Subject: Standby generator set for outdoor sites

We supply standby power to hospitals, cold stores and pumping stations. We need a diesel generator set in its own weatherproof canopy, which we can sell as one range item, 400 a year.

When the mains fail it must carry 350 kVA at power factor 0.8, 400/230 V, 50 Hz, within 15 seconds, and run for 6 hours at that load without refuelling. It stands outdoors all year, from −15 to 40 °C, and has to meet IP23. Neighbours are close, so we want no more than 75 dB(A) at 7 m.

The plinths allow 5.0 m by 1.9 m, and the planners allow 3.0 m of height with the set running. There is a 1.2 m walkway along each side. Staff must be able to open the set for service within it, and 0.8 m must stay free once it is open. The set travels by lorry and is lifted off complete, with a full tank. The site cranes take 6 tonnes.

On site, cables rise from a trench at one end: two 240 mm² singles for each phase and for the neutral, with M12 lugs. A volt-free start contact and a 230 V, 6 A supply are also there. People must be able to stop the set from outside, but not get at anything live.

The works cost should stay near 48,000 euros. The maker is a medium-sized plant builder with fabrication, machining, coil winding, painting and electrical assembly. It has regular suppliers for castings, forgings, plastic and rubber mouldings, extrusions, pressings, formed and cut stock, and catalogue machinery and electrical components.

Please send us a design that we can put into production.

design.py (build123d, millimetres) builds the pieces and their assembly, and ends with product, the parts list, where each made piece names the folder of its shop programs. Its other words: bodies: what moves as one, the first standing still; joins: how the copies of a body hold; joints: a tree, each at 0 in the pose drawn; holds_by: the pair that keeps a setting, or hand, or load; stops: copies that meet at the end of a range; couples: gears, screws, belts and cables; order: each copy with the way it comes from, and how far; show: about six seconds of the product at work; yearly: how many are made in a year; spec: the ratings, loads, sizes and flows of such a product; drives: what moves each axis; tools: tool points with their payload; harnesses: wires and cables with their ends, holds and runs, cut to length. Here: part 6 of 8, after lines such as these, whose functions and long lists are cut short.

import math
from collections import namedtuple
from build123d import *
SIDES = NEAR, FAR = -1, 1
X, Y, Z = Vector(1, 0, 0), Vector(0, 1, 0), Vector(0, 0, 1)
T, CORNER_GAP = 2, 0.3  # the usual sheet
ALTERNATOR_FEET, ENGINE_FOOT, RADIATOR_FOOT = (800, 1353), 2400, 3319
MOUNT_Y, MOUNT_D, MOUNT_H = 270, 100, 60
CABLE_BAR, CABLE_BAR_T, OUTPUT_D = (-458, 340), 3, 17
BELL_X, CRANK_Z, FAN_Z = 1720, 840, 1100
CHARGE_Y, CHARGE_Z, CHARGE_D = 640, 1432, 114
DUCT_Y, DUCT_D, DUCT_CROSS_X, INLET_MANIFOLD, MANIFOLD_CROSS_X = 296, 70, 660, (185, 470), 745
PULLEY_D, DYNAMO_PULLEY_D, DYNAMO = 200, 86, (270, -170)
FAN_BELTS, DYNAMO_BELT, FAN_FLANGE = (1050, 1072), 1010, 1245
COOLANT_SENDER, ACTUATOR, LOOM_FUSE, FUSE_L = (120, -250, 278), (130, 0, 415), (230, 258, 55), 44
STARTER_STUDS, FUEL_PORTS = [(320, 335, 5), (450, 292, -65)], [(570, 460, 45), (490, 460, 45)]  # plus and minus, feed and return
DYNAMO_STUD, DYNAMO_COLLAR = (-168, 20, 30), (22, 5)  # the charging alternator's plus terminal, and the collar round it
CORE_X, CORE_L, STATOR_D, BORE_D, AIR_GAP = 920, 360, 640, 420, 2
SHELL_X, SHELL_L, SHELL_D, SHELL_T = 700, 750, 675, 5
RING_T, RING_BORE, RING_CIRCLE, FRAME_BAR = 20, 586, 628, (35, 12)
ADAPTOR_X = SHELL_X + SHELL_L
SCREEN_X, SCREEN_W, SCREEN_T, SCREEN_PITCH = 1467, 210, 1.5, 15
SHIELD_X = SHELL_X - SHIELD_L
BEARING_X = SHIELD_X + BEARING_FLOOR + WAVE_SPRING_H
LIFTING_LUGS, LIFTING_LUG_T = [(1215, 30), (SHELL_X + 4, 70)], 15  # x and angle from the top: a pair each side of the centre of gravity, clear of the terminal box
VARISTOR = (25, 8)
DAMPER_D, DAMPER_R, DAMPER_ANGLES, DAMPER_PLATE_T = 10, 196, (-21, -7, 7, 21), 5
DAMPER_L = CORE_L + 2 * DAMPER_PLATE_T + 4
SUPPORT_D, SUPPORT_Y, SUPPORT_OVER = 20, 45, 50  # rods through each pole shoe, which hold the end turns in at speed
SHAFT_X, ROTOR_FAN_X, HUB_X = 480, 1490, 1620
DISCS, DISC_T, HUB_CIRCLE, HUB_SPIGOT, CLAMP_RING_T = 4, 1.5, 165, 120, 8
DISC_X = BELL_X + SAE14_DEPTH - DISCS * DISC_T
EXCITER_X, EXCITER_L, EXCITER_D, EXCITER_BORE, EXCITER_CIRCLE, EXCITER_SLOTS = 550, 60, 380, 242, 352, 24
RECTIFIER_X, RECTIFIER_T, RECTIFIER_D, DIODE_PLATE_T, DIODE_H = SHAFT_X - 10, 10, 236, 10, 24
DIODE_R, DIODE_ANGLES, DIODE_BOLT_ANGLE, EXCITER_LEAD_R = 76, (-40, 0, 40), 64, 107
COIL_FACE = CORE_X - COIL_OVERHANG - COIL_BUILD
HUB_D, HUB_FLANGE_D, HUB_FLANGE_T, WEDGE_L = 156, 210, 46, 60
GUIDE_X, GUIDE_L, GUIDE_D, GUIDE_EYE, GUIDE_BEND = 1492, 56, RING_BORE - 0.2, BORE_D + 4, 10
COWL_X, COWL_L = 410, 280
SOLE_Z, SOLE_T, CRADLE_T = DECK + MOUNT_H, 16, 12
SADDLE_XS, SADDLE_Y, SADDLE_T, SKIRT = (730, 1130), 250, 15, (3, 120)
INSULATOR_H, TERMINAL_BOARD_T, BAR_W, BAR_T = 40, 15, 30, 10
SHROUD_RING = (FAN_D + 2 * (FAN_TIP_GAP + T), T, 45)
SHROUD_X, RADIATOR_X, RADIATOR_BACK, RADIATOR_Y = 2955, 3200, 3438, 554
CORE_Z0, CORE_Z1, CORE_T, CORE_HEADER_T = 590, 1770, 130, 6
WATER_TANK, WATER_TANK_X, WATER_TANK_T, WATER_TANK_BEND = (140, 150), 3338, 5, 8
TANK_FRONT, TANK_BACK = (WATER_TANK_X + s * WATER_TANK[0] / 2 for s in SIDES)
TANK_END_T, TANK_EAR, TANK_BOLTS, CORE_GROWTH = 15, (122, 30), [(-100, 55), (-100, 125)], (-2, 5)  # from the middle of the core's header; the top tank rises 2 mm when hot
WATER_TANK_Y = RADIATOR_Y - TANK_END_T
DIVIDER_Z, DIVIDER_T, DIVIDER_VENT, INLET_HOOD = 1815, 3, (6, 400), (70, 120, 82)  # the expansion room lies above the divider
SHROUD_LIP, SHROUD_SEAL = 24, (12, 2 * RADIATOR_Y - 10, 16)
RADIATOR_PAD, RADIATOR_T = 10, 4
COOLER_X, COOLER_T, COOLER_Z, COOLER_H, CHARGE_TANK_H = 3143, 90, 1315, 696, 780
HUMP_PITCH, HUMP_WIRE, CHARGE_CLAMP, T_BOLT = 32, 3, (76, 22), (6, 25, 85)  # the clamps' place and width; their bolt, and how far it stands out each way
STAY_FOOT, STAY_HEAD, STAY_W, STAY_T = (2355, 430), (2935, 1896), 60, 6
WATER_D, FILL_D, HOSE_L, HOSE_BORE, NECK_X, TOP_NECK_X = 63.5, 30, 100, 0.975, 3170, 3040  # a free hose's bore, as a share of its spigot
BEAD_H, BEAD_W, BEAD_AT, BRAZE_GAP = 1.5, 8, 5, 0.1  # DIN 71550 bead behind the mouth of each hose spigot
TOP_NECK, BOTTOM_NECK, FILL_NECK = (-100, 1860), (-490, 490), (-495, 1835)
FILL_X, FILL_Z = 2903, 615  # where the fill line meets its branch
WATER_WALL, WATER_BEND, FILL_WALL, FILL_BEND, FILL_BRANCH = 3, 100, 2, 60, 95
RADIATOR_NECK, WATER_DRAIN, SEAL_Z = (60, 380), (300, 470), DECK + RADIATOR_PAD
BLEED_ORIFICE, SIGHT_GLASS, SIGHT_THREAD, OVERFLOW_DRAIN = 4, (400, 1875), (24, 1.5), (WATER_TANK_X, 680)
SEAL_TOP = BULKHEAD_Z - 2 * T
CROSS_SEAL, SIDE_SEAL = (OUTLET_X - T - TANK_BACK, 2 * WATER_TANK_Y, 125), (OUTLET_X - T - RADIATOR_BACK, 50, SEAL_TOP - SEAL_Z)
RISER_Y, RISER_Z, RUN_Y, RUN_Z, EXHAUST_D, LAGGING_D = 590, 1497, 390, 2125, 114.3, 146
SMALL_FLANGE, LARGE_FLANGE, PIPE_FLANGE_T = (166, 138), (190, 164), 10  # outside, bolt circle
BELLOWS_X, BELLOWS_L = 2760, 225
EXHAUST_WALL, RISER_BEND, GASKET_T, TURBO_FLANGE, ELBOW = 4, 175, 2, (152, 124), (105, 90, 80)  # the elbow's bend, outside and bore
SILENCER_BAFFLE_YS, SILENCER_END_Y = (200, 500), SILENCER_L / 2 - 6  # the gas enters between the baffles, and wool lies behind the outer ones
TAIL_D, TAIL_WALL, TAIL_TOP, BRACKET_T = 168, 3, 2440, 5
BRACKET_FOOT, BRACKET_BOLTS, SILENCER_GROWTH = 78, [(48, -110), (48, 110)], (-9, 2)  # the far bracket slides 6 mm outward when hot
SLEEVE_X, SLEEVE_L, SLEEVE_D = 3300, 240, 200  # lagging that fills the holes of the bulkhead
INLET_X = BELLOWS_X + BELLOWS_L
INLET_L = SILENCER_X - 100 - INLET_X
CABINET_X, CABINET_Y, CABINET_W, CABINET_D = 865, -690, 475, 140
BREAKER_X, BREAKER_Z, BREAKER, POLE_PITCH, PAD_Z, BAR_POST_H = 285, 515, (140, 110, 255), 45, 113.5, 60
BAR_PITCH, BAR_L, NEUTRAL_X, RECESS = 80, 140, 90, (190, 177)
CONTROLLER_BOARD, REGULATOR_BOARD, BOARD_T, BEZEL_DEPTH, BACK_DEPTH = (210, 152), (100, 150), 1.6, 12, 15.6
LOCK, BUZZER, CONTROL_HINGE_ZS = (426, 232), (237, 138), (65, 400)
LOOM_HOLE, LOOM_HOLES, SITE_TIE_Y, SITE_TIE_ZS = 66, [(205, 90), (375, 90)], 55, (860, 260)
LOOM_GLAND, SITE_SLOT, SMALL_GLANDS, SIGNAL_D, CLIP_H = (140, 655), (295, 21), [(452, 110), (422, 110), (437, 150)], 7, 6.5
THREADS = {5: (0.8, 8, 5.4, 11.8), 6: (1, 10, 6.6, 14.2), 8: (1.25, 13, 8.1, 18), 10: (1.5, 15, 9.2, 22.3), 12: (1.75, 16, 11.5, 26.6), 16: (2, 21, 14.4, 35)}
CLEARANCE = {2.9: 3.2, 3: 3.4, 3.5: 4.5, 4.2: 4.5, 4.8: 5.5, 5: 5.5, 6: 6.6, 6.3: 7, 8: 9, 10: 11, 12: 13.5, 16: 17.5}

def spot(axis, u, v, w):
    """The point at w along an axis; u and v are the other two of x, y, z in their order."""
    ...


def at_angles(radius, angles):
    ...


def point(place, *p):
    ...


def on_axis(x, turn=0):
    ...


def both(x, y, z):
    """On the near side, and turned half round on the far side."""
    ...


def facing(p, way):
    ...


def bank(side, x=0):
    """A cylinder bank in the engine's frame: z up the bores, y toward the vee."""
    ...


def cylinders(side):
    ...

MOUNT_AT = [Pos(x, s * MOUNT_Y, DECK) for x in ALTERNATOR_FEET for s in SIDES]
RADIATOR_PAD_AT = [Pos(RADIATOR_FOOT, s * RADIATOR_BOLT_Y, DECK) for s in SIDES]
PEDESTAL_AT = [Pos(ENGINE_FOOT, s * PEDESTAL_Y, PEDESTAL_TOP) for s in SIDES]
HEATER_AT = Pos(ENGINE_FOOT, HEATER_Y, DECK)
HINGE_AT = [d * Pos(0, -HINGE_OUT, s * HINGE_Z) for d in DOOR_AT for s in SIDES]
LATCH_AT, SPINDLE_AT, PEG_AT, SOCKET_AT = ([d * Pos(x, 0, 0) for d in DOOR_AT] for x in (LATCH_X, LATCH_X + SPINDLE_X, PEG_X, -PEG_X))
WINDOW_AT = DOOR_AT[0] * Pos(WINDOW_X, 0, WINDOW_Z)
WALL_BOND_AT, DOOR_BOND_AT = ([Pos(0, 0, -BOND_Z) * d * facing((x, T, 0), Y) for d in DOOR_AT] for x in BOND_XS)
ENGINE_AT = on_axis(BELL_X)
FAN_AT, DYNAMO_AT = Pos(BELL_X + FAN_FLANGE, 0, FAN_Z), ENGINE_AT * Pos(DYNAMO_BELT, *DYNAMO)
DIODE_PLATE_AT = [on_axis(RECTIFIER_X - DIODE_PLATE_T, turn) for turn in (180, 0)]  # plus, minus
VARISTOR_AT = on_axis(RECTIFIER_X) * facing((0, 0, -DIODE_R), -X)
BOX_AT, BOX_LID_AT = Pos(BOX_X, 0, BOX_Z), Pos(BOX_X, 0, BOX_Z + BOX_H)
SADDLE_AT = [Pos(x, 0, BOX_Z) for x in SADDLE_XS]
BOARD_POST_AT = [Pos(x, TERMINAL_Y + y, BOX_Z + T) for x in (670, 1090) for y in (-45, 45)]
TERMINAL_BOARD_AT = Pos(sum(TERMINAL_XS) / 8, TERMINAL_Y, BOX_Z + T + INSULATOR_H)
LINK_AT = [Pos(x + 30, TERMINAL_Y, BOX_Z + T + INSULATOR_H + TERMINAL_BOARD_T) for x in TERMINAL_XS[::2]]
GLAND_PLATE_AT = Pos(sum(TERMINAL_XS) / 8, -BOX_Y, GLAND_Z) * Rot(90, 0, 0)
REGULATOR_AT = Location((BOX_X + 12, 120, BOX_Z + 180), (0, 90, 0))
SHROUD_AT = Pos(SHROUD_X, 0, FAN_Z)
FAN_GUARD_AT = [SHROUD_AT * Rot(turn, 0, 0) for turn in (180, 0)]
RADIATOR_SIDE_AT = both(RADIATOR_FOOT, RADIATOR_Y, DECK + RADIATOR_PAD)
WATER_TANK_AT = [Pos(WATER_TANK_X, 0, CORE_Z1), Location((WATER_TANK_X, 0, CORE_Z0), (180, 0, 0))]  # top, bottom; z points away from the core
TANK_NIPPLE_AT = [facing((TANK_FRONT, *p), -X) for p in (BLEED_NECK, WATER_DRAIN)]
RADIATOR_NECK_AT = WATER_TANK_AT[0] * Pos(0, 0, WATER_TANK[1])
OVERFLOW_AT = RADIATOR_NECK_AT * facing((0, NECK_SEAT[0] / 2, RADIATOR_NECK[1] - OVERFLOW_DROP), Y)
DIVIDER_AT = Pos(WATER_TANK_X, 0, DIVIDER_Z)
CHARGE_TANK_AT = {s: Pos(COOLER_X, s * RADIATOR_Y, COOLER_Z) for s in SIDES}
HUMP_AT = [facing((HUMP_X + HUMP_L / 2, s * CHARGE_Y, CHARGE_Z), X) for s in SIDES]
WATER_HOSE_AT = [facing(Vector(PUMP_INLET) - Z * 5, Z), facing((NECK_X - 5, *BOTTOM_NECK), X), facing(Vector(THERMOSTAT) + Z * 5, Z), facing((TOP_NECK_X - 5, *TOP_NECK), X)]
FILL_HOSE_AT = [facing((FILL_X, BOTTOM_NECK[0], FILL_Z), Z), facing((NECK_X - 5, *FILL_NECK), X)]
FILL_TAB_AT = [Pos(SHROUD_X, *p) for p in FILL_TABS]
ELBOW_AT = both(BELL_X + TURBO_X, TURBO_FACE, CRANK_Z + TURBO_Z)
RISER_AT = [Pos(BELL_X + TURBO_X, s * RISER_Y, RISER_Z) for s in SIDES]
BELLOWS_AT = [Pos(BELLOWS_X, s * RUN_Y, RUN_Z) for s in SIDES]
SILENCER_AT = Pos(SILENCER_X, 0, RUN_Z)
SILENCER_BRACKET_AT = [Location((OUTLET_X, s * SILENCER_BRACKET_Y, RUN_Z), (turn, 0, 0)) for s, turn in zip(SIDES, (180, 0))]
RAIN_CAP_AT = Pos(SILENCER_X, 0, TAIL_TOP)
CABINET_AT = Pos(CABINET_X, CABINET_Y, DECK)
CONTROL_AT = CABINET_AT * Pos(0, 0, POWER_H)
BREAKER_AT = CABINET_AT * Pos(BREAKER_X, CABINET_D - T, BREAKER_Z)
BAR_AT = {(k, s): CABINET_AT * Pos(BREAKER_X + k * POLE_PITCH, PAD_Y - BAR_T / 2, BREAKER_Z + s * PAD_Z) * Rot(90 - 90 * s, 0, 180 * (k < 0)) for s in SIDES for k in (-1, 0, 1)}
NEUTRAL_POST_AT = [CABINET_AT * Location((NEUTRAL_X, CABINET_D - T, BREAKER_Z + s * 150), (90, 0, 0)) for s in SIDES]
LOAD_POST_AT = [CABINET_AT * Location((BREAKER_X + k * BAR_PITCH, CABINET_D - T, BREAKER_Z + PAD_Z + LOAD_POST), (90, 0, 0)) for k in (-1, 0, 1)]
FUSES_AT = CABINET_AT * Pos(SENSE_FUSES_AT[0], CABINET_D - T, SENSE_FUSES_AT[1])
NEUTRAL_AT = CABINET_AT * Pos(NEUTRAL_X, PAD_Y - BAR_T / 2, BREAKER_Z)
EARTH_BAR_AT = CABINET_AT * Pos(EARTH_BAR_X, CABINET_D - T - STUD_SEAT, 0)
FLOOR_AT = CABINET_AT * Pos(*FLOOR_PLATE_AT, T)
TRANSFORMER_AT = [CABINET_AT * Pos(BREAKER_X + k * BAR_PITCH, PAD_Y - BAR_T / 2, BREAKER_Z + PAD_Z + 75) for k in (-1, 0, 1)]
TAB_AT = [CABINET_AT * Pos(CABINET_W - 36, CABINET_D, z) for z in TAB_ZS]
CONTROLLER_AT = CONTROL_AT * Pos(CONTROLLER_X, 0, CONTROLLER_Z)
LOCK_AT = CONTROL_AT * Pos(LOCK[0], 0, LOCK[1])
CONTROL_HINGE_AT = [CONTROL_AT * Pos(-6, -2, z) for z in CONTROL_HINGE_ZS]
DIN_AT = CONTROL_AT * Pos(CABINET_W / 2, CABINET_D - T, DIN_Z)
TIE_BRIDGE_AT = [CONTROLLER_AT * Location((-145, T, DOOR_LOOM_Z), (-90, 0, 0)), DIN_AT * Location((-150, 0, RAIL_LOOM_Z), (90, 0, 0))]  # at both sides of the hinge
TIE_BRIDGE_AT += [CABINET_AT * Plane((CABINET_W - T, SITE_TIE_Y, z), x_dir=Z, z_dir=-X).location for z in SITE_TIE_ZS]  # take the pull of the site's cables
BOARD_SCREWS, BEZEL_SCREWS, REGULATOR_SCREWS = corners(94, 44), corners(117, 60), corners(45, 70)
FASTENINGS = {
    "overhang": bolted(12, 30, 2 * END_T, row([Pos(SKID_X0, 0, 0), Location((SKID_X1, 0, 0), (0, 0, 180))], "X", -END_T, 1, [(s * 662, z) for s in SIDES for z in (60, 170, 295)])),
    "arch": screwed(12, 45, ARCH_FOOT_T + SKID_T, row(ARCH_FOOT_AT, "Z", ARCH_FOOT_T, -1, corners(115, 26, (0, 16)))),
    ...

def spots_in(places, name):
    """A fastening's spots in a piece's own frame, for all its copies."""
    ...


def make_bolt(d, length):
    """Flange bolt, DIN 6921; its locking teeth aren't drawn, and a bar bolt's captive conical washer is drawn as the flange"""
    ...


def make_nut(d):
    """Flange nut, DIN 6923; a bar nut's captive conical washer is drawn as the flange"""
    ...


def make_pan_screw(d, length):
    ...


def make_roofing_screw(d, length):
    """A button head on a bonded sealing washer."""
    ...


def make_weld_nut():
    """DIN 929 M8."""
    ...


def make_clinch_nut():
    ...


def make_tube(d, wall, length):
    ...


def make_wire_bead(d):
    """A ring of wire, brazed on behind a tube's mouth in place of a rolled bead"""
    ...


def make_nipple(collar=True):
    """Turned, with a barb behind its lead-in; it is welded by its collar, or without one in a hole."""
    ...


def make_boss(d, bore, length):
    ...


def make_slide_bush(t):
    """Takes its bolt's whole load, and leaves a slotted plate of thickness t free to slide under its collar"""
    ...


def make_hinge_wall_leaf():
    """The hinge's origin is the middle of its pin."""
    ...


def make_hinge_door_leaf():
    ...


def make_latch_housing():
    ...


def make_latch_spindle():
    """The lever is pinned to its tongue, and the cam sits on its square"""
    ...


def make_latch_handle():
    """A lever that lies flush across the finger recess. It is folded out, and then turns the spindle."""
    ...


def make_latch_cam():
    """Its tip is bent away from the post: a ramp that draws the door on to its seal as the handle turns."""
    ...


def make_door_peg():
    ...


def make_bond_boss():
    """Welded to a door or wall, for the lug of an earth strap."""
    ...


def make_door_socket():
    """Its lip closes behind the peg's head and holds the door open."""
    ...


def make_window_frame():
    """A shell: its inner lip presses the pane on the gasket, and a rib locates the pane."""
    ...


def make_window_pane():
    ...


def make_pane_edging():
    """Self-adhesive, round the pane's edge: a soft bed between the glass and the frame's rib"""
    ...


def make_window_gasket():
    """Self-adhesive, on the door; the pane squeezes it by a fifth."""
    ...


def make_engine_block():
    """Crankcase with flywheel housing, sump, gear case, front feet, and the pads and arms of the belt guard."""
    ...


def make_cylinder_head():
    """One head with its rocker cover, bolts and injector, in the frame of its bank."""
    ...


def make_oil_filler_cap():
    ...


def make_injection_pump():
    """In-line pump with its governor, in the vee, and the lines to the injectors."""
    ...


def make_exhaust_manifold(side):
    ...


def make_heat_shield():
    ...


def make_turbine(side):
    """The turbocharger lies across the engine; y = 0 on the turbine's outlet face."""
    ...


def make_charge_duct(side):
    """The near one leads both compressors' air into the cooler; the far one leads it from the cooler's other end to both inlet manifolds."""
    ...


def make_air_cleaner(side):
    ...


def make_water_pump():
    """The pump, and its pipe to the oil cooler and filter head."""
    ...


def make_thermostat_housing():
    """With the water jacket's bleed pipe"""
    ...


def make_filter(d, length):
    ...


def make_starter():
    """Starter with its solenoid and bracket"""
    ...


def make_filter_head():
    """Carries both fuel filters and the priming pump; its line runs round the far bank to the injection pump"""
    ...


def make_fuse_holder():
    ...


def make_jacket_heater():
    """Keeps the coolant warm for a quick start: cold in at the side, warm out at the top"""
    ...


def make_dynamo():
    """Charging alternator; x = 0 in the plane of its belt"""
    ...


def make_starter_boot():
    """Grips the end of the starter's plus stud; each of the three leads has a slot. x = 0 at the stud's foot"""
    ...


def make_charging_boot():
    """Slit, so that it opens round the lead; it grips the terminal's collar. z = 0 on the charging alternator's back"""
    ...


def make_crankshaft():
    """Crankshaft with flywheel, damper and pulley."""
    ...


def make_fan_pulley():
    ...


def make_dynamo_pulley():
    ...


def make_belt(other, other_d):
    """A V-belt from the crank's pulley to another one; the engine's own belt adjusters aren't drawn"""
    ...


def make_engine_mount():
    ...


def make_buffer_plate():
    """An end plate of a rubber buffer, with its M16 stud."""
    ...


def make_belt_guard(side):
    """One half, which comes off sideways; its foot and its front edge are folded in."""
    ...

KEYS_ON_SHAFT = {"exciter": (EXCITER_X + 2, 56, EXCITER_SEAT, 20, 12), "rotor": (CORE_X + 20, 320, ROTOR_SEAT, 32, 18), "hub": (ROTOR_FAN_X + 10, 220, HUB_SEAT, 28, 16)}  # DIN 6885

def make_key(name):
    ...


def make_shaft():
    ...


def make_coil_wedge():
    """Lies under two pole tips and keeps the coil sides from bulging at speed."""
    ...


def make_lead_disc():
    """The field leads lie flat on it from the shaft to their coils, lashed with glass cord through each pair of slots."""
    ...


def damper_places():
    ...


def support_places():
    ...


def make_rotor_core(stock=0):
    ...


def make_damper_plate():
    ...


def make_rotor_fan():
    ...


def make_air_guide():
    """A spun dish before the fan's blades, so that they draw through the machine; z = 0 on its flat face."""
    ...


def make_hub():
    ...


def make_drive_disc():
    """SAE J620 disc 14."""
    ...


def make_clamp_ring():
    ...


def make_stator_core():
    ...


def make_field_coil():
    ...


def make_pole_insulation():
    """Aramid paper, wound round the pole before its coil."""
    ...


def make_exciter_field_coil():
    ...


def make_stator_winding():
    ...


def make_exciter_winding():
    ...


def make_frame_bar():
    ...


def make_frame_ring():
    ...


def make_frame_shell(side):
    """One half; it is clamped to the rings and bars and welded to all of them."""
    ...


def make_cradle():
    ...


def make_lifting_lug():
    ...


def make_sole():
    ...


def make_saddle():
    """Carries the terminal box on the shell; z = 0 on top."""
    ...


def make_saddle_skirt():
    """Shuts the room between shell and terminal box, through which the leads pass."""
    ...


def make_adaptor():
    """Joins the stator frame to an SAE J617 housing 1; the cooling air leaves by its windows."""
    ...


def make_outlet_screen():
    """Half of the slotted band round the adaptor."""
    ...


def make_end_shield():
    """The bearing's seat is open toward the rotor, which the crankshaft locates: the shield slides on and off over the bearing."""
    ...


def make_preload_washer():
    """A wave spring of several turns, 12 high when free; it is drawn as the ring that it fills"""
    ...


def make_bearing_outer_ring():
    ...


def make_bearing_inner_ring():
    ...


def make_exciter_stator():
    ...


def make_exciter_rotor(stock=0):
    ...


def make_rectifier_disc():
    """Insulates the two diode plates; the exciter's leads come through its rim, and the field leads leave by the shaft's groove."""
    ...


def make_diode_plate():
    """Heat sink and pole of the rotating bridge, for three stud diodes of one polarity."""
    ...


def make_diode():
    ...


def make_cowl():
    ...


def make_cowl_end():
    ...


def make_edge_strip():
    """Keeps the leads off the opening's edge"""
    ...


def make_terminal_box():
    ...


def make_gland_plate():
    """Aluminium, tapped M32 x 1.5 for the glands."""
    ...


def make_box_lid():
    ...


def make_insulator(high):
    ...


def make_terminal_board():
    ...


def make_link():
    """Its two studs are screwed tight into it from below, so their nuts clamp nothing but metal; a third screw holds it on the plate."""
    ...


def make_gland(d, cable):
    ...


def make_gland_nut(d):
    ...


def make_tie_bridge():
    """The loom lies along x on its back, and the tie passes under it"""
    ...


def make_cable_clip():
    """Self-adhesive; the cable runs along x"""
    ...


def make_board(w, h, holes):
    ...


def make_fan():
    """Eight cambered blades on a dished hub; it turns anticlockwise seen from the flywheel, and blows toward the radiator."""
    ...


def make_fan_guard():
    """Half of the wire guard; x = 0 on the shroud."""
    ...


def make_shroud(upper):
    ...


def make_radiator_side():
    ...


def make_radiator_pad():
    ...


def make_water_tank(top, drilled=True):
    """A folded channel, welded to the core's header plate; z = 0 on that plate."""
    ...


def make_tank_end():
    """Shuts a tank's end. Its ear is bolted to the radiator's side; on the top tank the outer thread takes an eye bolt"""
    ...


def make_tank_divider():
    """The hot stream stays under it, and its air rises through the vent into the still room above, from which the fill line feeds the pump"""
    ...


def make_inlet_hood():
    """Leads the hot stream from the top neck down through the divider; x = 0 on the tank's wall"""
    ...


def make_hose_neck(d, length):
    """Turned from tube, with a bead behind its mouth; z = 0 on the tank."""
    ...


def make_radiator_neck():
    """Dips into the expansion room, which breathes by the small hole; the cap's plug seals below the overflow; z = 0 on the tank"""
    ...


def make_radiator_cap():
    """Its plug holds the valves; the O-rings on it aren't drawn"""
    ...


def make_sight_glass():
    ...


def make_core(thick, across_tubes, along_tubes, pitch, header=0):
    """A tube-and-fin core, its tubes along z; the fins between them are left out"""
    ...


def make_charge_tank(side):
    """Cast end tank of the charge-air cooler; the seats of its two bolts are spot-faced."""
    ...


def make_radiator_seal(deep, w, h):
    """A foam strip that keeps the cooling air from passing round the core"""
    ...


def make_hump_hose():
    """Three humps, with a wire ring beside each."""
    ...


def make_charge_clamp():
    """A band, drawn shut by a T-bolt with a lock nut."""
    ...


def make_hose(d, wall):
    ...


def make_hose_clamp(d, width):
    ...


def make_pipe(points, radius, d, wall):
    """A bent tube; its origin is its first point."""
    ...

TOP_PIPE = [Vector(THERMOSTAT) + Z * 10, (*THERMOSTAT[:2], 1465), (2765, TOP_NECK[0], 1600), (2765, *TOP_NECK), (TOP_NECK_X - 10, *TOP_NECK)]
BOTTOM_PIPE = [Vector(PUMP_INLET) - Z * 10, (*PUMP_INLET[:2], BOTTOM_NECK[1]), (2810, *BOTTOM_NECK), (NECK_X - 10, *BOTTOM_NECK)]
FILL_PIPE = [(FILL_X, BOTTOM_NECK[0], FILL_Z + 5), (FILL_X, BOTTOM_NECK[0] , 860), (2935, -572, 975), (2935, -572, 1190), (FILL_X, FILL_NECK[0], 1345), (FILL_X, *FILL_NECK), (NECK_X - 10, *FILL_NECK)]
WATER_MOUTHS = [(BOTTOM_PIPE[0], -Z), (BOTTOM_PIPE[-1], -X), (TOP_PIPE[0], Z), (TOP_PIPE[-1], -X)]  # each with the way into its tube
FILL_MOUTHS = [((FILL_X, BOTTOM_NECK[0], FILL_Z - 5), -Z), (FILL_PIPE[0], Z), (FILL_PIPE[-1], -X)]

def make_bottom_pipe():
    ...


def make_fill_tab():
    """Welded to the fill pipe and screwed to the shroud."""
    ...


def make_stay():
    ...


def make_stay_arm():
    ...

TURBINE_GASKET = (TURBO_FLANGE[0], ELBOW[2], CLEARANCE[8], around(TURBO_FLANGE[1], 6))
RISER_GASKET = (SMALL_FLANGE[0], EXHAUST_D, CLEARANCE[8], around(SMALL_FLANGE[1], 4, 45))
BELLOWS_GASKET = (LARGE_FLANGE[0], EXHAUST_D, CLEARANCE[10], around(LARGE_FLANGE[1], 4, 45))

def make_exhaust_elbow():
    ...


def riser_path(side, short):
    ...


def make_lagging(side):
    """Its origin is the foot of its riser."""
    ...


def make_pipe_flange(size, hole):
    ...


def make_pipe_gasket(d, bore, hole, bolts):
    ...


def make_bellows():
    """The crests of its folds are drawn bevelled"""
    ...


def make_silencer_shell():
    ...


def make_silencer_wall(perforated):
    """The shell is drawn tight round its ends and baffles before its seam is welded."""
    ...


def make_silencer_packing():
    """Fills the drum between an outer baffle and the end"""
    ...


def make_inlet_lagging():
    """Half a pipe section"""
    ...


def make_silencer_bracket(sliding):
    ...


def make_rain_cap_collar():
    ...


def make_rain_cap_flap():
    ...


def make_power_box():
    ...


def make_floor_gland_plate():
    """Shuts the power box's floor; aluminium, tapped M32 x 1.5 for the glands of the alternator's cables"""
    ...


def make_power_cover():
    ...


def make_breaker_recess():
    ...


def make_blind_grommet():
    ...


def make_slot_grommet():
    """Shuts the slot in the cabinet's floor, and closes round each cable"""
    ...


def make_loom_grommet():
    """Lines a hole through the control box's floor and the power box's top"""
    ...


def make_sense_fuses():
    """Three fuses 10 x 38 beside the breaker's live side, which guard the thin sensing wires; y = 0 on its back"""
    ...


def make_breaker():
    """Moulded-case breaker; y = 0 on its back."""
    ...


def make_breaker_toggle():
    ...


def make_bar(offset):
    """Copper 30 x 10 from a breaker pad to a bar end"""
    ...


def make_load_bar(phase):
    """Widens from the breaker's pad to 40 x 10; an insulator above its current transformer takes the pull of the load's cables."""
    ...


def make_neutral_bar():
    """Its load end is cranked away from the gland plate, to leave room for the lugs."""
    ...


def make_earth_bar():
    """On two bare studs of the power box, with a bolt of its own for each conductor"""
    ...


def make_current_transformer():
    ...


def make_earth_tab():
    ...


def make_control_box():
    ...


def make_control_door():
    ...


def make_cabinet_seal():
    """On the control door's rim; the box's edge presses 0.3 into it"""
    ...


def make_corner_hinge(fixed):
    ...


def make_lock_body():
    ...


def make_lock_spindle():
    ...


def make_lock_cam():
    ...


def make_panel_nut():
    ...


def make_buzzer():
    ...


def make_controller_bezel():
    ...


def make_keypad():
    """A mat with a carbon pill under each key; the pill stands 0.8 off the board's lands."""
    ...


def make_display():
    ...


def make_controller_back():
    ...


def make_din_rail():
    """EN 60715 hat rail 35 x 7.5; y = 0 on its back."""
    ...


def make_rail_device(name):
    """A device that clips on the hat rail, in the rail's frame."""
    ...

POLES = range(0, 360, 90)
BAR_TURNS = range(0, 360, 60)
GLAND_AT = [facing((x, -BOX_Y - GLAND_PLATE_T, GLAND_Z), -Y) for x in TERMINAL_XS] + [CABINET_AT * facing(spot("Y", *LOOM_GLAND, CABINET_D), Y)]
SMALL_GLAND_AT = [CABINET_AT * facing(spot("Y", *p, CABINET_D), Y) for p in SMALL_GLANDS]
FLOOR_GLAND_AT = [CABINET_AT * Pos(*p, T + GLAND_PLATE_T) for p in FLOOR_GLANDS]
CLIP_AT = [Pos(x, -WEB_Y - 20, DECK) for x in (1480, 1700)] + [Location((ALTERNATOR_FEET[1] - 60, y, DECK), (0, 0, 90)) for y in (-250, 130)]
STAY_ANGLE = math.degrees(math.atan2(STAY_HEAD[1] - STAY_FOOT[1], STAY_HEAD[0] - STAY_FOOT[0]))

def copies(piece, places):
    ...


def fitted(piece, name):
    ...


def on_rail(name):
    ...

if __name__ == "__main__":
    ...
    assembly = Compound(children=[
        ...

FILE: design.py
        *copies(make_hinge_wall_leaf(), HINGE_AT),  # Hinge wall leaf
        *copies(make_hinge_door_leaf(), HINGE_AT),  # Hinge door leaf
        *copies(make_latch_housing(), LATCH_AT),  # Latch housing
        *copies(make_latch_spindle(), SPINDLE_AT),  # Latch spindle
        *copies(make_latch_handle(), SPINDLE_AT),  # Latch handle
        *copies(make_latch_cam(), SPINDLE_AT),  # Latch cam
        *copies(make_door_peg(), PEG_AT),  # Door peg
        *copies(make_door_socket(), SOCKET_AT),  # Door socket
        WINDOW_AT * make_window_frame(),  # Window frame-1
        WINDOW_AT * make_window_pane(),  # Window pane-1
        WINDOW_AT * make_pane_edging(),  # Pane edging-1
        WINDOW_AT * make_window_gasket(),  # Window gasket-1
        *copies(make_bond_boss(), DOOR_BOND_AT + WALL_BOND_AT),  # Bond boss

        ENGINE_AT * make_engine_block(),  # Engine block-1
        ENGINE_AT * make_crankshaft(),  # Crankshaft-1
        *copies(make_cylinder_head(), [ENGINE_AT * bank(s, x) for s in SIDES for x in cylinders(s)]),  # Cylinder head
        ENGINE_AT * bank(NEAR, cylinders(NEAR)[1]) * Pos(0, 72, 586) * make_oil_filler_cap(),  # Oil filler cap-1
        ENGINE_AT * make_injection_pump(),  # Injection pump-1
        ENGINE_AT * make_exhaust_manifold(NEAR),  # Near manifold-1
        ENGINE_AT * make_exhaust_manifold(FAR),  # Far manifold-1
        *copies(make_heat_shield(), both(BELL_X + 377, 0, CRANK_Z)),  # Heat shield
        ELBOW_AT[0] * make_turbine(NEAR),  # Near turbine-1
        ELBOW_AT[1] * make_turbine(FAR),  # Far turbine-1
        ENGINE_AT * make_charge_duct(NEAR),  # Near charge duct-1
        ENGINE_AT * make_charge_duct(FAR),  # Far charge duct-1
        *copies(make_tube(DUCT_D + 10, 5, 34), [facing((BELL_X + x, y, CHARGE_Z + 4), way) for x, y, way in ((335, -DUCT_Y, X), (717, -DUCT_Y, X), (335, DUCT_Y, X), (DUCT_CROSS_X, 0, Y))]),  # Duct sleeve
        facing((BELL_X + 691, -418, CRANK_Z + 43), X) * make_tube(88, 7.5, 30),  # Pump sleeve-1
        ENGINE_AT * make_air_cleaner(NEAR),  # Near air cleaner-1
        ENGINE_AT * make_air_cleaner(FAR),  # Far air cleaner-1
        ENGINE_AT * make_water_pump(),  # Water pump-1
        ENGINE_AT * make_thermostat_housing(),  # Thermostat housing-1
        ENGINE_AT * Pos(265, -345, 20) * make_filter(108, 230),  # Oil filter-1
        *copies(make_filter(94, 145), [ENGINE_AT * Pos(x, 408, 35) for x in (436, 540)]),  # Fuel filter
        ENGINE_AT * make_starter(),  # Starter-1
        ENGINE_AT * make_filter_head(),  # Fuel filter head-1
        ENGINE_AT * Pos(LOOM_FUSE) * make_fuse_holder(),  # Loom fuse-1
        ENGINE_AT * Pos(*STARTER_STUDS[0]) * make_starter_boot(),  # Starter boot-1
        facing(point(DYNAMO_AT, *DYNAMO_STUD), -X) * make_charging_boot(),  # Charging boot-1
        HEATER_AT * make_jacket_heater(),  # Jacket heater-1
        DYNAMO_AT * make_dynamo(),  # Charging alternator-1
        DYNAMO_AT * make_dynamo_pulley(),  # Charging pulley-1
        FAN_AT * make_fan_pulley(),  # Fan pulley-1
        *copies(make_belt((0, FAN_Z - CRANK_Z), PULLEY_D), [on_axis(BELL_X + x) for x in FAN_BELTS]),  # Fan belt
        on_axis(BELL_X + DYNAMO_BELT) * make_belt(DYNAMO, DYNAMO_PULLEY_D),  # Charging belt-1
        ENGINE_AT * make_belt_guard(NEAR),  # Near belt guard-1
        ENGINE_AT * make_belt_guard(FAR),  # Far belt guard-1
        *copies(make_engine_mount(), PEDESTAL_AT),  # Engine mount
        *copies(make_boss(MOUNT_D - 4, 0, MOUNT_H - 8), [p * Pos(0, 0, 4) for p in MOUNT_AT]),  # Buffer rubber
        *copies(make_buffer_plate(), MOUNT_AT + [p * Location((0, 0, MOUNT_H), (180, 0, 0)) for p in MOUNT_AT]),  # Buffer plate

        on_axis(SHAFT_X) * make_shaft(),  # Rotor shaft-1
        on_axis(KEYS_ON_SHAFT["rotor"][0]) * make_key("rotor"),  # Rotor key-1
        on_axis(KEYS_ON_SHAFT["hub"][0]) * make_key("hub"),  # Hub key-1
        on_axis(KEYS_ON_SHAFT["exciter"][0]) * make_key("exciter"),  # Exciter key-1
        on_axis(CORE_X) * make_rotor_core(),  # Rotor core-1
        *copies(make_pole_insulation(), [on_axis(CORE_X, a) for a in POLES]),  # Pole insulation
        *copies(make_field_coil(), [on_axis(CORE_X, a) for a in POLES]),  # Field coil
        *copies(make_coil_wedge(), [on_axis(CORE_X + CORE_L * k / 3 - WEDGE_L / 2, a) for k in (1, 2) for a in POLES]),  # Coil wedge
        *copies(make_boss(DAMPER_D, 0, DAMPER_L), [on_axis(CORE_X - DAMPER_PLATE_T - 2, a) * facing((0, *p), X) for a in POLES for p in damper_places()]),  # Damper bar
        *copies(make_damper_plate(), [on_axis(x, a) for x in (CORE_X - DAMPER_PLATE_T, CORE_X + CORE_L) for a in POLES]),  # Damper plate
        *copies(make_boss(SUPPORT_D, 0, CORE_L + 2 * SUPPORT_OVER), [on_axis(CORE_X - SUPPORT_OVER, a) * facing((0, *p), X) for a in POLES for p in support_places()]),  # Coil support
        on_axis(ROTOR_FAN_X) * make_rotor_fan(),  # Rotor fan-1
        on_axis(COIL_FACE) * make_lead_disc(),  # Lead disc-1
        on_axis(HUB_X) * make_hub(),  # Drive hub-1
        *copies(make_drive_disc(), [on_axis(DISC_X + k * DISC_T) for k in range(DISCS)]),  # Drive disc
        on_axis(DISC_X + DISCS * DISC_T) * make_clamp_ring(),  # Clamp ring-1
        facing((BEARING_X, 0, CRANK_Z), X) * make_bearing_inner_ring(),  # Bearing inner ring-1
        facing((BEARING_X, 0, CRANK_Z), X) * make_bearing_outer_ring(),  # Bearing outer ring-1
        on_axis(EXCITER_X) * make_exciter_rotor(),  # Exciter rotor core-1
        on_axis(EXCITER_X) * make_exciter_winding(),  # Exciter winding-1
        on_axis(RECTIFIER_X) * make_rectifier_disc(),  # Rectifier disc-1
        *copies(make_diode_plate(), DIODE_PLATE_AT),  # Diode plate
        *copies(make_diode(), [DIODE_PLATE_AT[0] * facing((0, *p), -X) for p in at_angles(DIODE_R, DIODE_ANGLES)]),  # Forward diode
        *copies(make_diode(), [DIODE_PLATE_AT[1] * facing((0, *p), -X) for p in at_angles(DIODE_R, DIODE_ANGLES)]),  # Reverse diode
        VARISTOR_AT * make_boss(VARISTOR[0], 0, VARISTOR[1]),  # Varistor-1
        on_axis(CORE_X) * make_stator_core(),  # Stator core-1
        on_axis(CORE_X) * make_stator_winding(),  # Stator winding-1
        *copies(make_frame_bar(), [on_axis(SHELL_X + RING_T, a) for a in BAR_TURNS]),  # Frame bar
        *copies(make_frame_ring(), [on_axis(SHELL_X), on_axis(ADAPTOR_X) * Rot(0, 180, 0)]),  # Frame ring
        on_axis(SHELL_X) * make_frame_shell(NEAR),  # Near frame shell-1
        on_axis(SHELL_X) * make_frame_shell(FAR),  # Far frame shell-1
        facing((GUIDE_X, 0, CRANK_Z), -X) * make_air_guide(),  # Air guide-1
        *copies(make_cradle(), [on_axis(x + 45) for x in ALTERNATOR_FEET]),  # Cradle
        *copies(make_lifting_lug(), [on_axis(x, s * angle) for x, angle in LIFTING_LUGS for s in SIDES]),  # Lifting lug
        *copies(make_sole(), [Pos(x, 0, SOLE_Z) for x in ALTERNATOR_FEET]),  # Sole
        *copies(make_saddle(), SADDLE_AT),  # Saddle
        *copies(make_saddle_skirt(), [SADDLE_AT[0] * Pos(0, s * (SADDLE_Y - SKIRT[0] / 2), 0) for s in SIDES]),  # Saddle skirt
        on_axis(ADAPTOR_X) * make_adaptor(),  # Adaptor-1
        *copies(make_outlet_screen(), [on_axis(SCREEN_X, a) for a in (0, 180)]),  # Outlet screen
        on_axis(SHIELD_X) * make_end_shield(),  # End shield-1
        on_axis(BEARING_X) * make_preload_washer(),  # Preload washer-1
        on_axis(EXCITER_X) * make_exciter_stator(),  # Exciter stator core-1
        *copies(make_exciter_field_coil(), [on_axis(EXCITER_X, 22.5 + 45 * k) for k in range(8)]),  # Exciter field coil
        on_axis(COWL_X) * make_cowl(),  # Cowl-1
        on_axis(COWL_X) * make_cowl_end(),  # Cowl end-1
        BOX_AT * make_terminal_box(),  # Terminal box-1
        BOX_AT * make_edge_strip(),  # Edge strip-1
        BOX_LID_AT * make_box_lid(),  # Terminal box lid-1
        *copies(make_insulator(INSULATOR_H), BOARD_POST_AT),  # Insulator
        *copies(make_insulator(BAR_POST_H), NEUTRAL_POST_AT + LOAD_POST_AT),  # Bar insulator
        TERMINAL_BOARD_AT * make_terminal_board(),  # Terminal plate-1
        *copies(make_link(), LINK_AT),  # Terminal link
        GLAND_PLATE_AT * make_gland_plate(),  # Gland plate-1
        *copies(make_gland(32, OUTPUT_D), GLAND_AT + FLOOR_GLAND_AT),  # Cable gland
        GLAND_AT[-1] * make_gland_nut(32),  # Gland nut-1
        *copies(make_gland(16, SIGNAL_D), SMALL_GLAND_AT),  # Small gland
        *copies(make_gland_nut(16), SMALL_GLAND_AT),  # Small gland nut
        *copies(make_cable_clip(), CLIP_AT),  # Cable clip
        REGULATOR_AT * make_board(*REGULATOR_BOARD, REGULATOR_SCREWS),  # Regulator board-1
        *copies(make_boss(4.2, 3, 12), [REGULATOR_AT * Pos(*p, -12) for p in REGULATOR_SCREWS]),  # Standoff

        FAN_AT * make_fan(),  # Fan-1
        *copies(make_fan_guard(), FAN_GUARD_AT),  # Fan guard
        SHROUD_AT * make_shroud(True),  # Shroud-1
        SHROUD_AT * make_shroud(False),  # Lower shroud-1
        SHROUD_AT * facing((T, 0, 0), X) * make_tube(*SHROUD_RING),  # Shroud ring-1
        *copies(make_radiator_side(), RADIATOR_SIDE_AT),  # Radiator side
        *copies(make_radiator_pad(), RADIATOR_PAD_AT),  # Radiator pad
        WATER_TANK_AT[0] * make_water_tank(True),  # Top tank-1
        WATER_TANK_AT[1] * make_water_tank(False),  # Bottom tank-1
        *copies(make_tank_end(), [Pos(0, s * (WATER_TANK_Y + TANK_END_T / 2), 0) * p for p in WATER_TANK_AT for s in SIDES]),  # Tank end
        *copies(make_slide_bush(RADIATOR_T), [WATER_TANK_AT[0] * facing(spot("Y", *TANK_BOLTS[0], s * RADIATOR_Y), Y * s) for s in SIDES]),  # Radiator bush
        DIVIDER_AT * make_tank_divider(),  # Tank divider-1
        Pos(TANK_FRONT + WATER_TANK_T, TOP_NECK[0], DIVIDER_Z + DIVIDER_T) * make_inlet_hood(),  # Inlet hood-1
        *copies(make_nipple(), TANK_NIPPLE_AT),  # Tank nipple
        OVERFLOW_AT * make_nipple(collar=False),  # Overflow spigot-1
        facing((TANK_FRONT, *SIGHT_GLASS), -X) * make_sight_glass(),  # Sight glass-1
        Pos(WATER_TANK_X, 0, (CORE_Z0 + CORE_Z1) / 2) * make_core(CORE_T, 2 * RADIATOR_Y - 2, CORE_Z1 - CORE_Z0, 16, WATER_TANK[0]),  # Radiator core-1
        facing((TANK_FRONT, *BOTTOM_NECK), -X) * make_hose_neck(WATER_D, TANK_FRONT - NECK_X),  # Water neck-1
        facing((TANK_FRONT, *TOP_NECK), -X) * make_hose_neck(WATER_D, TANK_FRONT - TOP_NECK_X),  # Top neck-1
        facing((TANK_FRONT, *FILL_NECK), -X) * make_hose_neck(FILL_D, TANK_FRONT - NECK_X),  # Fill neck-1
        RADIATOR_NECK_AT * make_radiator_neck(),  # Radiator neck-1
        RADIATOR_NECK_AT * Pos(0, 0, RADIATOR_NECK[1]) * make_radiator_cap(),  # Radiator cap-1
        Location((COOLER_X, 0, COOLER_Z), (90, 0, 0)) * make_core(COOLER_T, COOLER_H, 2 * RADIATOR_Y, 20),  # Charge cooler core-1
        CHARGE_TANK_AT[NEAR] * make_charge_tank(NEAR),  # Near charge tank-1
        CHARGE_TANK_AT[FAR] * make_charge_tank(FAR),  # Far charge tank-1
        *copies(make_hump_hose(), HUMP_AT),  # Hump hose
        *copies(make_charge_clamp(), [Plane(point(p, 0, 0, k * CHARGE_CLAMP[0]), x_dir=(0, -s, -1), z_dir=X * s).location for s, p in zip(SIDES, HUMP_AT) for k in SIDES]),  # Charge clamp
        Pos(TOP_PIPE[0]) * make_pipe(TOP_PIPE, WATER_BEND, WATER_D, WATER_WALL),  # Top pipe-1
        Pos(BOTTOM_PIPE[0]) * make_bottom_pipe(),  # Bottom pipe-1
        Pos(FILL_PIPE[0]) * make_pipe(FILL_PIPE, FILL_BEND, FILL_D, FILL_WALL),  # Fill pipe-1
        facing((FILL_X, BOTTOM_NECK[0], FILL_Z - 5), -Z) * make_tube(FILL_D, FILL_WALL, FILL_BRANCH),  # Fill branch-1
        *copies(make_fill_tab(), FILL_TAB_AT),  # Fill tab
        *copies(make_wire_bead(WATER_D), [facing(*mouth) * Pos(0, 0, BEAD_AT) for mouth in WATER_MOUTHS]),  # Water bead
        *copies(make_wire_bead(FILL_D), [facing(*mouth) * Pos(0, 0, BEAD_AT) for mouth in FILL_MOUTHS]),  # Fill bead
        *copies(make_hose(WATER_D, 6), WATER_HOSE_AT),  # Water hose
        *copies(make_hose_clamp(WATER_D + 12, 14), [p * Pos(0, 0, s * 38) for p in WATER_HOSE_AT for s in SIDES]),  # Water clamp
        *copies(make_hose(FILL_D, 4.5), FILL_HOSE_AT),  # Fill hose
        *copies(make_hose_clamp(FILL_D + 9, 12), [p * Pos(0, 0, s * 38) for p in FILL_HOSE_AT for s in SIDES]),  # Fill clamp
        *copies(make_stay(), [Location((STAY_FOOT[0], s * (RADIATOR_Y + STAY_T / 2), STAY_FOOT[1]), (0, -STAY_ANGLE, 0)) for s in SIDES]),  # Stay
        *copies(make_stay_arm(), [Pos(STAY_HEAD[0], s * (RADIATOR_Y + 1.5 * STAY_T), STAY_HEAD[1]) for s in SIDES]),  # Stay arm
        *copies(make_radiator_seal(*SIDE_SEAL), [Pos(RADIATOR_BACK, s * (WATER_TANK_Y + SIDE_SEAL[1] / 2), SEAL_Z) for s in SIDES]),  # Radiator side seal
        *copies(make_radiator_seal(*CROSS_SEAL), [Pos(TANK_BACK, 0, z) for z in (SEAL_TOP - CROSS_SEAL[2], SEAL_Z)]),  # Radiator cross seal
        *copies(make_radiator_seal(*SHROUD_SEAL), [p * Pos(-WATER_TANK[0] / 2 - SHROUD_SEAL[0], 0, SHROUD_LIP - T - SHROUD_SEAL[2]) for p in WATER_TANK_AT]),  # Shroud seal

        *copies(make_exhaust_elbow(), ELBOW_AT),  # Exhaust elbow
        Pos(riser_path(NEAR, 3)[0]) * make_pipe(riser_path(NEAR, 3), RISER_BEND, EXHAUST_D, EXHAUST_WALL),  # Near riser-1
        Pos(riser_path(FAR, 3)[0]) * make_pipe(riser_path(FAR, 3), RISER_BEND, EXHAUST_D, EXHAUST_WALL),  # Far riser-1
        Pos(riser_path(NEAR, 24)[0]) * make_lagging(NEAR),  # Near lagging-1
        Pos(riser_path(FAR, 24)[0]) * make_lagging(FAR),  # Far lagging-1
        *copies(make_pipe_flange(SMALL_FLANGE, CLEARANCE[8]), RISER_AT),  # Riser flange
        *copies(make_pipe_flange(LARGE_FLANGE, CLEARANCE[10]), [p * facing((x, 0, 0), X) for x in (-PIPE_FLANGE_T, BELLOWS_L) for p in BELLOWS_AT]),  # Bellows flange
        *copies(make_bellows(), BELLOWS_AT),  # Exhaust bellows

        *copies(make_pipe_gasket(*TURBINE_GASKET), [p * Rot(90, 0, 0) for p in ELBOW_AT]),  # Turbine gasket
        *copies(make_pipe_gasket(*RISER_GASKET), [p * Pos(0, 0, -GASKET_T) for p in RISER_AT]),  # Riser gasket
        *copies(make_pipe_gasket(*BELLOWS_GASKET), [p * facing((x, 0, 0), X) for x in (0, BELLOWS_L - GASKET_T) for p in BELLOWS_AT]),  # Bellows gasket
        *copies(make_tube(EXHAUST_D, EXHAUST_WALL, INLET_L), [facing((INLET_X + 3, s * RUN_Y, RUN_Z), X) for s in SIDES]),  # Silencer inlet
        *copies(make_inlet_lagging(), [Location((SLEEVE_X, s * RUN_Y, RUN_Z), (turn, 0, 0)) for turn in (-90, 90) for s in SIDES]),  # Inlet lagging
        SILENCER_AT * make_silencer_shell(),  # Silencer shell-1
        *copies(make_silencer_wall(False), [SILENCER_AT * Pos(0, s * SILENCER_END_Y, 0) for s in SIDES]),  # Silencer end
        *copies(make_silencer_wall(True), [SILENCER_AT * Pos(0, s * y, 0) for y in SILENCER_BAFFLE_YS for s in SIDES]),  # Silencer baffle
        *copies(make_silencer_packing(), [SILENCER_AT * Rot(turn, 0, 0) for turn in (180, 0)]),  # Silencer packing
        SILENCER_BRACKET_AT[0] * make_silencer_bracket(False),  # Silencer bracket-1
        SILENCER_BRACKET_AT[1] * make_silencer_bracket(True),  # Sliding bracket-1
        *copies(make_slide_bush(BRACKET_T), [SILENCER_BRACKET_AT[1] * facing((0, *p), X) for p in BRACKET_BOLTS]),  # Silencer bush
        SILENCER_AT * make_tube(TAIL_D, TAIL_WALL, TAIL_TOP - RUN_Z),  # Tail pipe-1
        RAIN_CAP_AT * make_rain_cap_collar(),  # Rain cap collar-1
        RAIN_CAP_AT * make_rain_cap_flap(),  # Rain cap flap-1

        CABINET_AT * make_power_box(),  # Power box-1
        CABINET_AT * make_power_cover(),  # Power cover-1
        CABINET_AT * Pos(BREAKER_X, 0, BREAKER_Z) * make_breaker_recess(),  # Breaker recess-1
        CABINET_AT * facing((CABINET_W, 63, 714), X) * make_blind_grommet(),  # Blind grommet-1
        CABINET_AT * Pos(*SITE_SLOT, T) * make_slot_grommet(),  # Site grommet-1
        *copies(make_loom_grommet(), [CONTROL_AT * Pos(*p, 0) for p in LOOM_HOLES]),  # Loom grommet
        FUSES_AT * make_sense_fuses(),  # Sense fuses-1
        BREAKER_AT * make_breaker(),  # Main breaker-1
        BREAKER_AT * make_breaker_toggle(),  # Breaker toggle-1
        BAR_AT[0, -1] * make_bar(0),  # Straight bar-1
        *copies(make_bar(BAR_PITCH - POLE_PITCH), [BAR_AT[k, -1] for k in SIDES]),  # Cranked bar
        BAR_AT[-1, 1] * make_load_bar(1),  # Cranked load bar-1
        BAR_AT[0, 1] * make_load_bar(2),  # Straight load bar-1
        BAR_AT[1, 1] * make_load_bar(3),  # Long load bar-1
        NEUTRAL_AT * make_neutral_bar(),  # Neutral bar-1
        EARTH_BAR_AT * make_earth_bar(),  # Earth bar-1
        FLOOR_AT * make_floor_gland_plate(),  # Floor gland plate-1
        *copies(make_current_transformer(), TRANSFORMER_AT),  # Current transformer
        *copies(make_earth_tab(), TAB_AT),  # Earth tab
        CONTROL_AT * make_control_box(),  # Control box-1
        CONTROL_AT * make_control_door(),  # Control door-1
        CONTROL_AT * make_cabinet_seal(),  # Cabinet seal-1
        *copies(make_corner_hinge(True), CONTROL_HINGE_AT),  # Cabinet hinge box leaf
        *copies(make_corner_hinge(False), CONTROL_HINGE_AT),  # Cabinet hinge door leaf
        LOCK_AT * make_lock_body(),  # Lock body-1
        LOCK_AT * make_lock_spindle(),  # Lock spindle-1
        LOCK_AT * make_lock_cam(),  # Lock cam-1
        CONTROL_AT * Pos(BUZZER[0], 0, BUZZER[1]) * make_buzzer(),  # Buzzer-1
        *copies(make_panel_nut(), [CONTROL_AT * Pos(x, 0, z) for x, z in (LOCK, BUZZER)]),  # Panel nut
        CONTROLLER_AT * make_controller_bezel(),  # Controller bezel-1
        CONTROLLER_AT * make_keypad(),  # Keypad-1
        CONTROLLER_AT * make_display(),  # Display-1
        CONTROLLER_AT * Rot(-90, 0, 0) * make_board(*CONTROLLER_BOARD, BOARD_SCREWS),  # Controller board-1
        CONTROLLER_AT * make_controller_back(),  # Controller back-1
        *copies(make_tie_bridge(), TIE_BRIDGE_AT),  # Tie bridge
        DIN_AT * make_din_rail(),  # DIN rail-1
        *copies(make_rail_device("Battery charger"), on_rail("Battery charger")),  # Battery charger
        *copies(make_rail_device("Miniature breaker"), on_rail("Miniature breaker")),  # Miniature breaker
        *copies(make_rail_device("Rail terminal"), on_rail("Rail terminal")),  # Rail terminal
        *copies(make_rail_device("Mains terminal"), on_rail("Mains terminal")),  # Mains terminal
        *copies(make_rail_device("Earth terminal"), on_rail("Earth terminal")),  # Earth terminal
        *copies(make_rail_device("Relay"), on_rail("Relay")),  # Relay

        *fitted(make_bolt(10, 20), "Bar bolt M10x20"),  # Bar bolt M10x20
        *fitted(make_bolt(10, 40), "Bar bolt M10x40"),  # Bar bolt M10x40
        *fitted(make_bolt(12, 40), "Bar bolt M12x40"),  # Bar bolt M12x40
        *fitted(make_nut(10), "Bar nut M10"),  # Bar nut M10
        *fitted(make_nut(12), "Bar nut M12"),  # Bar nut M12
        *fitted(make_bolt(5, 10), "Bolt M5x10"),  # Bolt M5x10
        *fitted(make_bolt(5, 16), "Bolt M5x16"),  # Bolt M5x16
        *fitted(make_bolt(6, 10), "Bolt M6x10"),  # Bolt M6x10
        *fitted(make_bolt(6, 12), "Bolt M6x12"),  # Bolt M6x12
        *fitted(make_bolt(6, 30), "Bolt M6x30"),  # Bolt M6x30
        *fitted(make_bolt(8, 16), "Bolt M8x16"),  # Bolt M8x16
        *fitted(make_bolt(8, 20), "Bolt M8x20"),  # Bolt M8x20
        *fitted(make_bolt(8, 25), "Bolt M8x25"),  # Bolt M8x25
        *fitted(make_bolt(10, 25), "Bolt M10x25"),  # Bolt M10x25
        *fitted(make_bolt(10, 40), "Bolt M10x40"),  # Bolt M10x40
        *fitted(make_bolt(10, 80), "Bolt M10x80"),  # Bolt M10x80
        *fitted(make_bolt(12, 25), "Bolt M12x25"),  # Bolt M12x25
        *fitted(make_bolt(12, 30), "Bolt M12x30"),  # Bolt M12x30
        *fitted(make_bolt(12, 45), "Bolt M12x45"),  # Bolt M12x45
        *fitted(make_bolt(12, 80), "Bolt M12x80"),  # Bolt M12x80
        *fitted(make_bolt(16, 40), "Bolt M16x40"),  # Bolt M16x40
        *fitted(make_clinch_nut(), "Clinch nut"),  # Clinch nut
        *fitted(make_bolt(8, 25), "Exhaust bolt M8x25"),  # Exhaust bolt M8x25
        *fitted(make_bolt(8, 35), "Exhaust bolt M8x35"),  # Exhaust bolt M8x35
        *fitted(make_bolt(10, 35), "Exhaust bolt M10x35"),  # Exhaust bolt M10x35
        *fitted(make_nut(8), "Exhaust nut M8"),  # Exhaust nut M8
        *fitted(make_nut(10), "Exhaust nut M10"),  # Exhaust nut M10
        *fitted(make_nut(5), "Nut M5"),  # Nut M5
        *fitted(make_nut(6), "Nut M6"),  # Nut M6
        *fitted(make_nut(8), "Nut M8"),  # Nut M8
        *fitted(make_nut(10), "Nut M10"),  # Nut M10
        *fitted(make_nut(12), "Nut M12"),  # Nut M12
        *fitted(make_nut(16), "Nut M16"),  # Nut M16
        *fitted(make_pan_screw(3, 6), "Pan screw M3x6"),  # Pan screw M3x6
        *fitted(make_pan_screw(5, 10), "Pan screw M5x10"),  # Pan screw M5x10
        *fitted(make_pan_screw(6, 12), "Pan screw M6x12"),  # Pan screw M6x12
        *fitted(make_pan_screw(6, 16), "Pan screw M6x16"),  # Pan screw M6x16
        *fitted(make_roofing_screw(6.3, 16), "Roofing screw 6.3x16"),  # Roofing screw 6.3x16
        *fitted(make_pan_screw(2.9, 9.5), "Tapping screw 2.9x9.5"),  # Tapping screw 2.9x9.5
        *fitted(make_pan_screw(2.9, 13), "Tapping screw 2.9x13"),  # Tapping screw 2.9x13
        *fitted(make_pan_screw(3.5, 9.5), "Tapping screw 3.5x9.5"),  # Tapping screw 3.5x9.5
        *fitted(make_pan_screw(4.2, 13), "Tapping screw 4.2x13"),  # Tapping screw 4.2x13
        *fitted(make_pan_screw(4.8, 13), "Tapping screw 4.8x13"),  # Tapping screw 4.8x13
        *fitted(make_weld_nut(), "Weld nut"),  # Weld nut
    ])


# ---------------------------------------------------------------- pieces

CREAM, SLATE, BLACK, TEAL, GREY = "#d9d0b4 paint", "#2b343b paint", "#1e1f21 paint", "#4d747e paint", "#c3c6c0 paint"
S235, DC01, CORE_STEEL = "mild steel S235", "steel DC01", "electrical steel M400-50A"
ENGINE = "V8 diesel engine 14.6 L, twin turbo, 362 kW at 1500 rpm, SAE 1 / 14, 24 V starter and charging alternator"


def made(material, finish, names):
    return {n: {"folder": n.lower().replace(" ", "_"), "material": material, "finish": finish} for n in names.split(", ")}


def bought(what, material, finish, grams, threads=None):
    return {"bought": what, "material": material, "finish": finish, "grams": grams, **({"threads": threads} if threads else {})}


def thread(male, d, pitch, start, end, axis="Z", at=(0, 0)):
    return {"male": male, "d": d, "pitch": pitch, "from": list(spot(axis, *at, start)), "to": list(spot(axis, *at, end))}


def taps(place, name, reach=150):
    """The tapped holes that a bought unit has for a fastening."""
    f = FASTENINGS[name]
    return [{"male": False, "d": f.d, "pitch": THREADS[f.d][0], "from": list(p + way * f.grip), "to": list(p + way * (f.length + 0.5))} for p, way in spots_in(place, name) if p.length < reach]
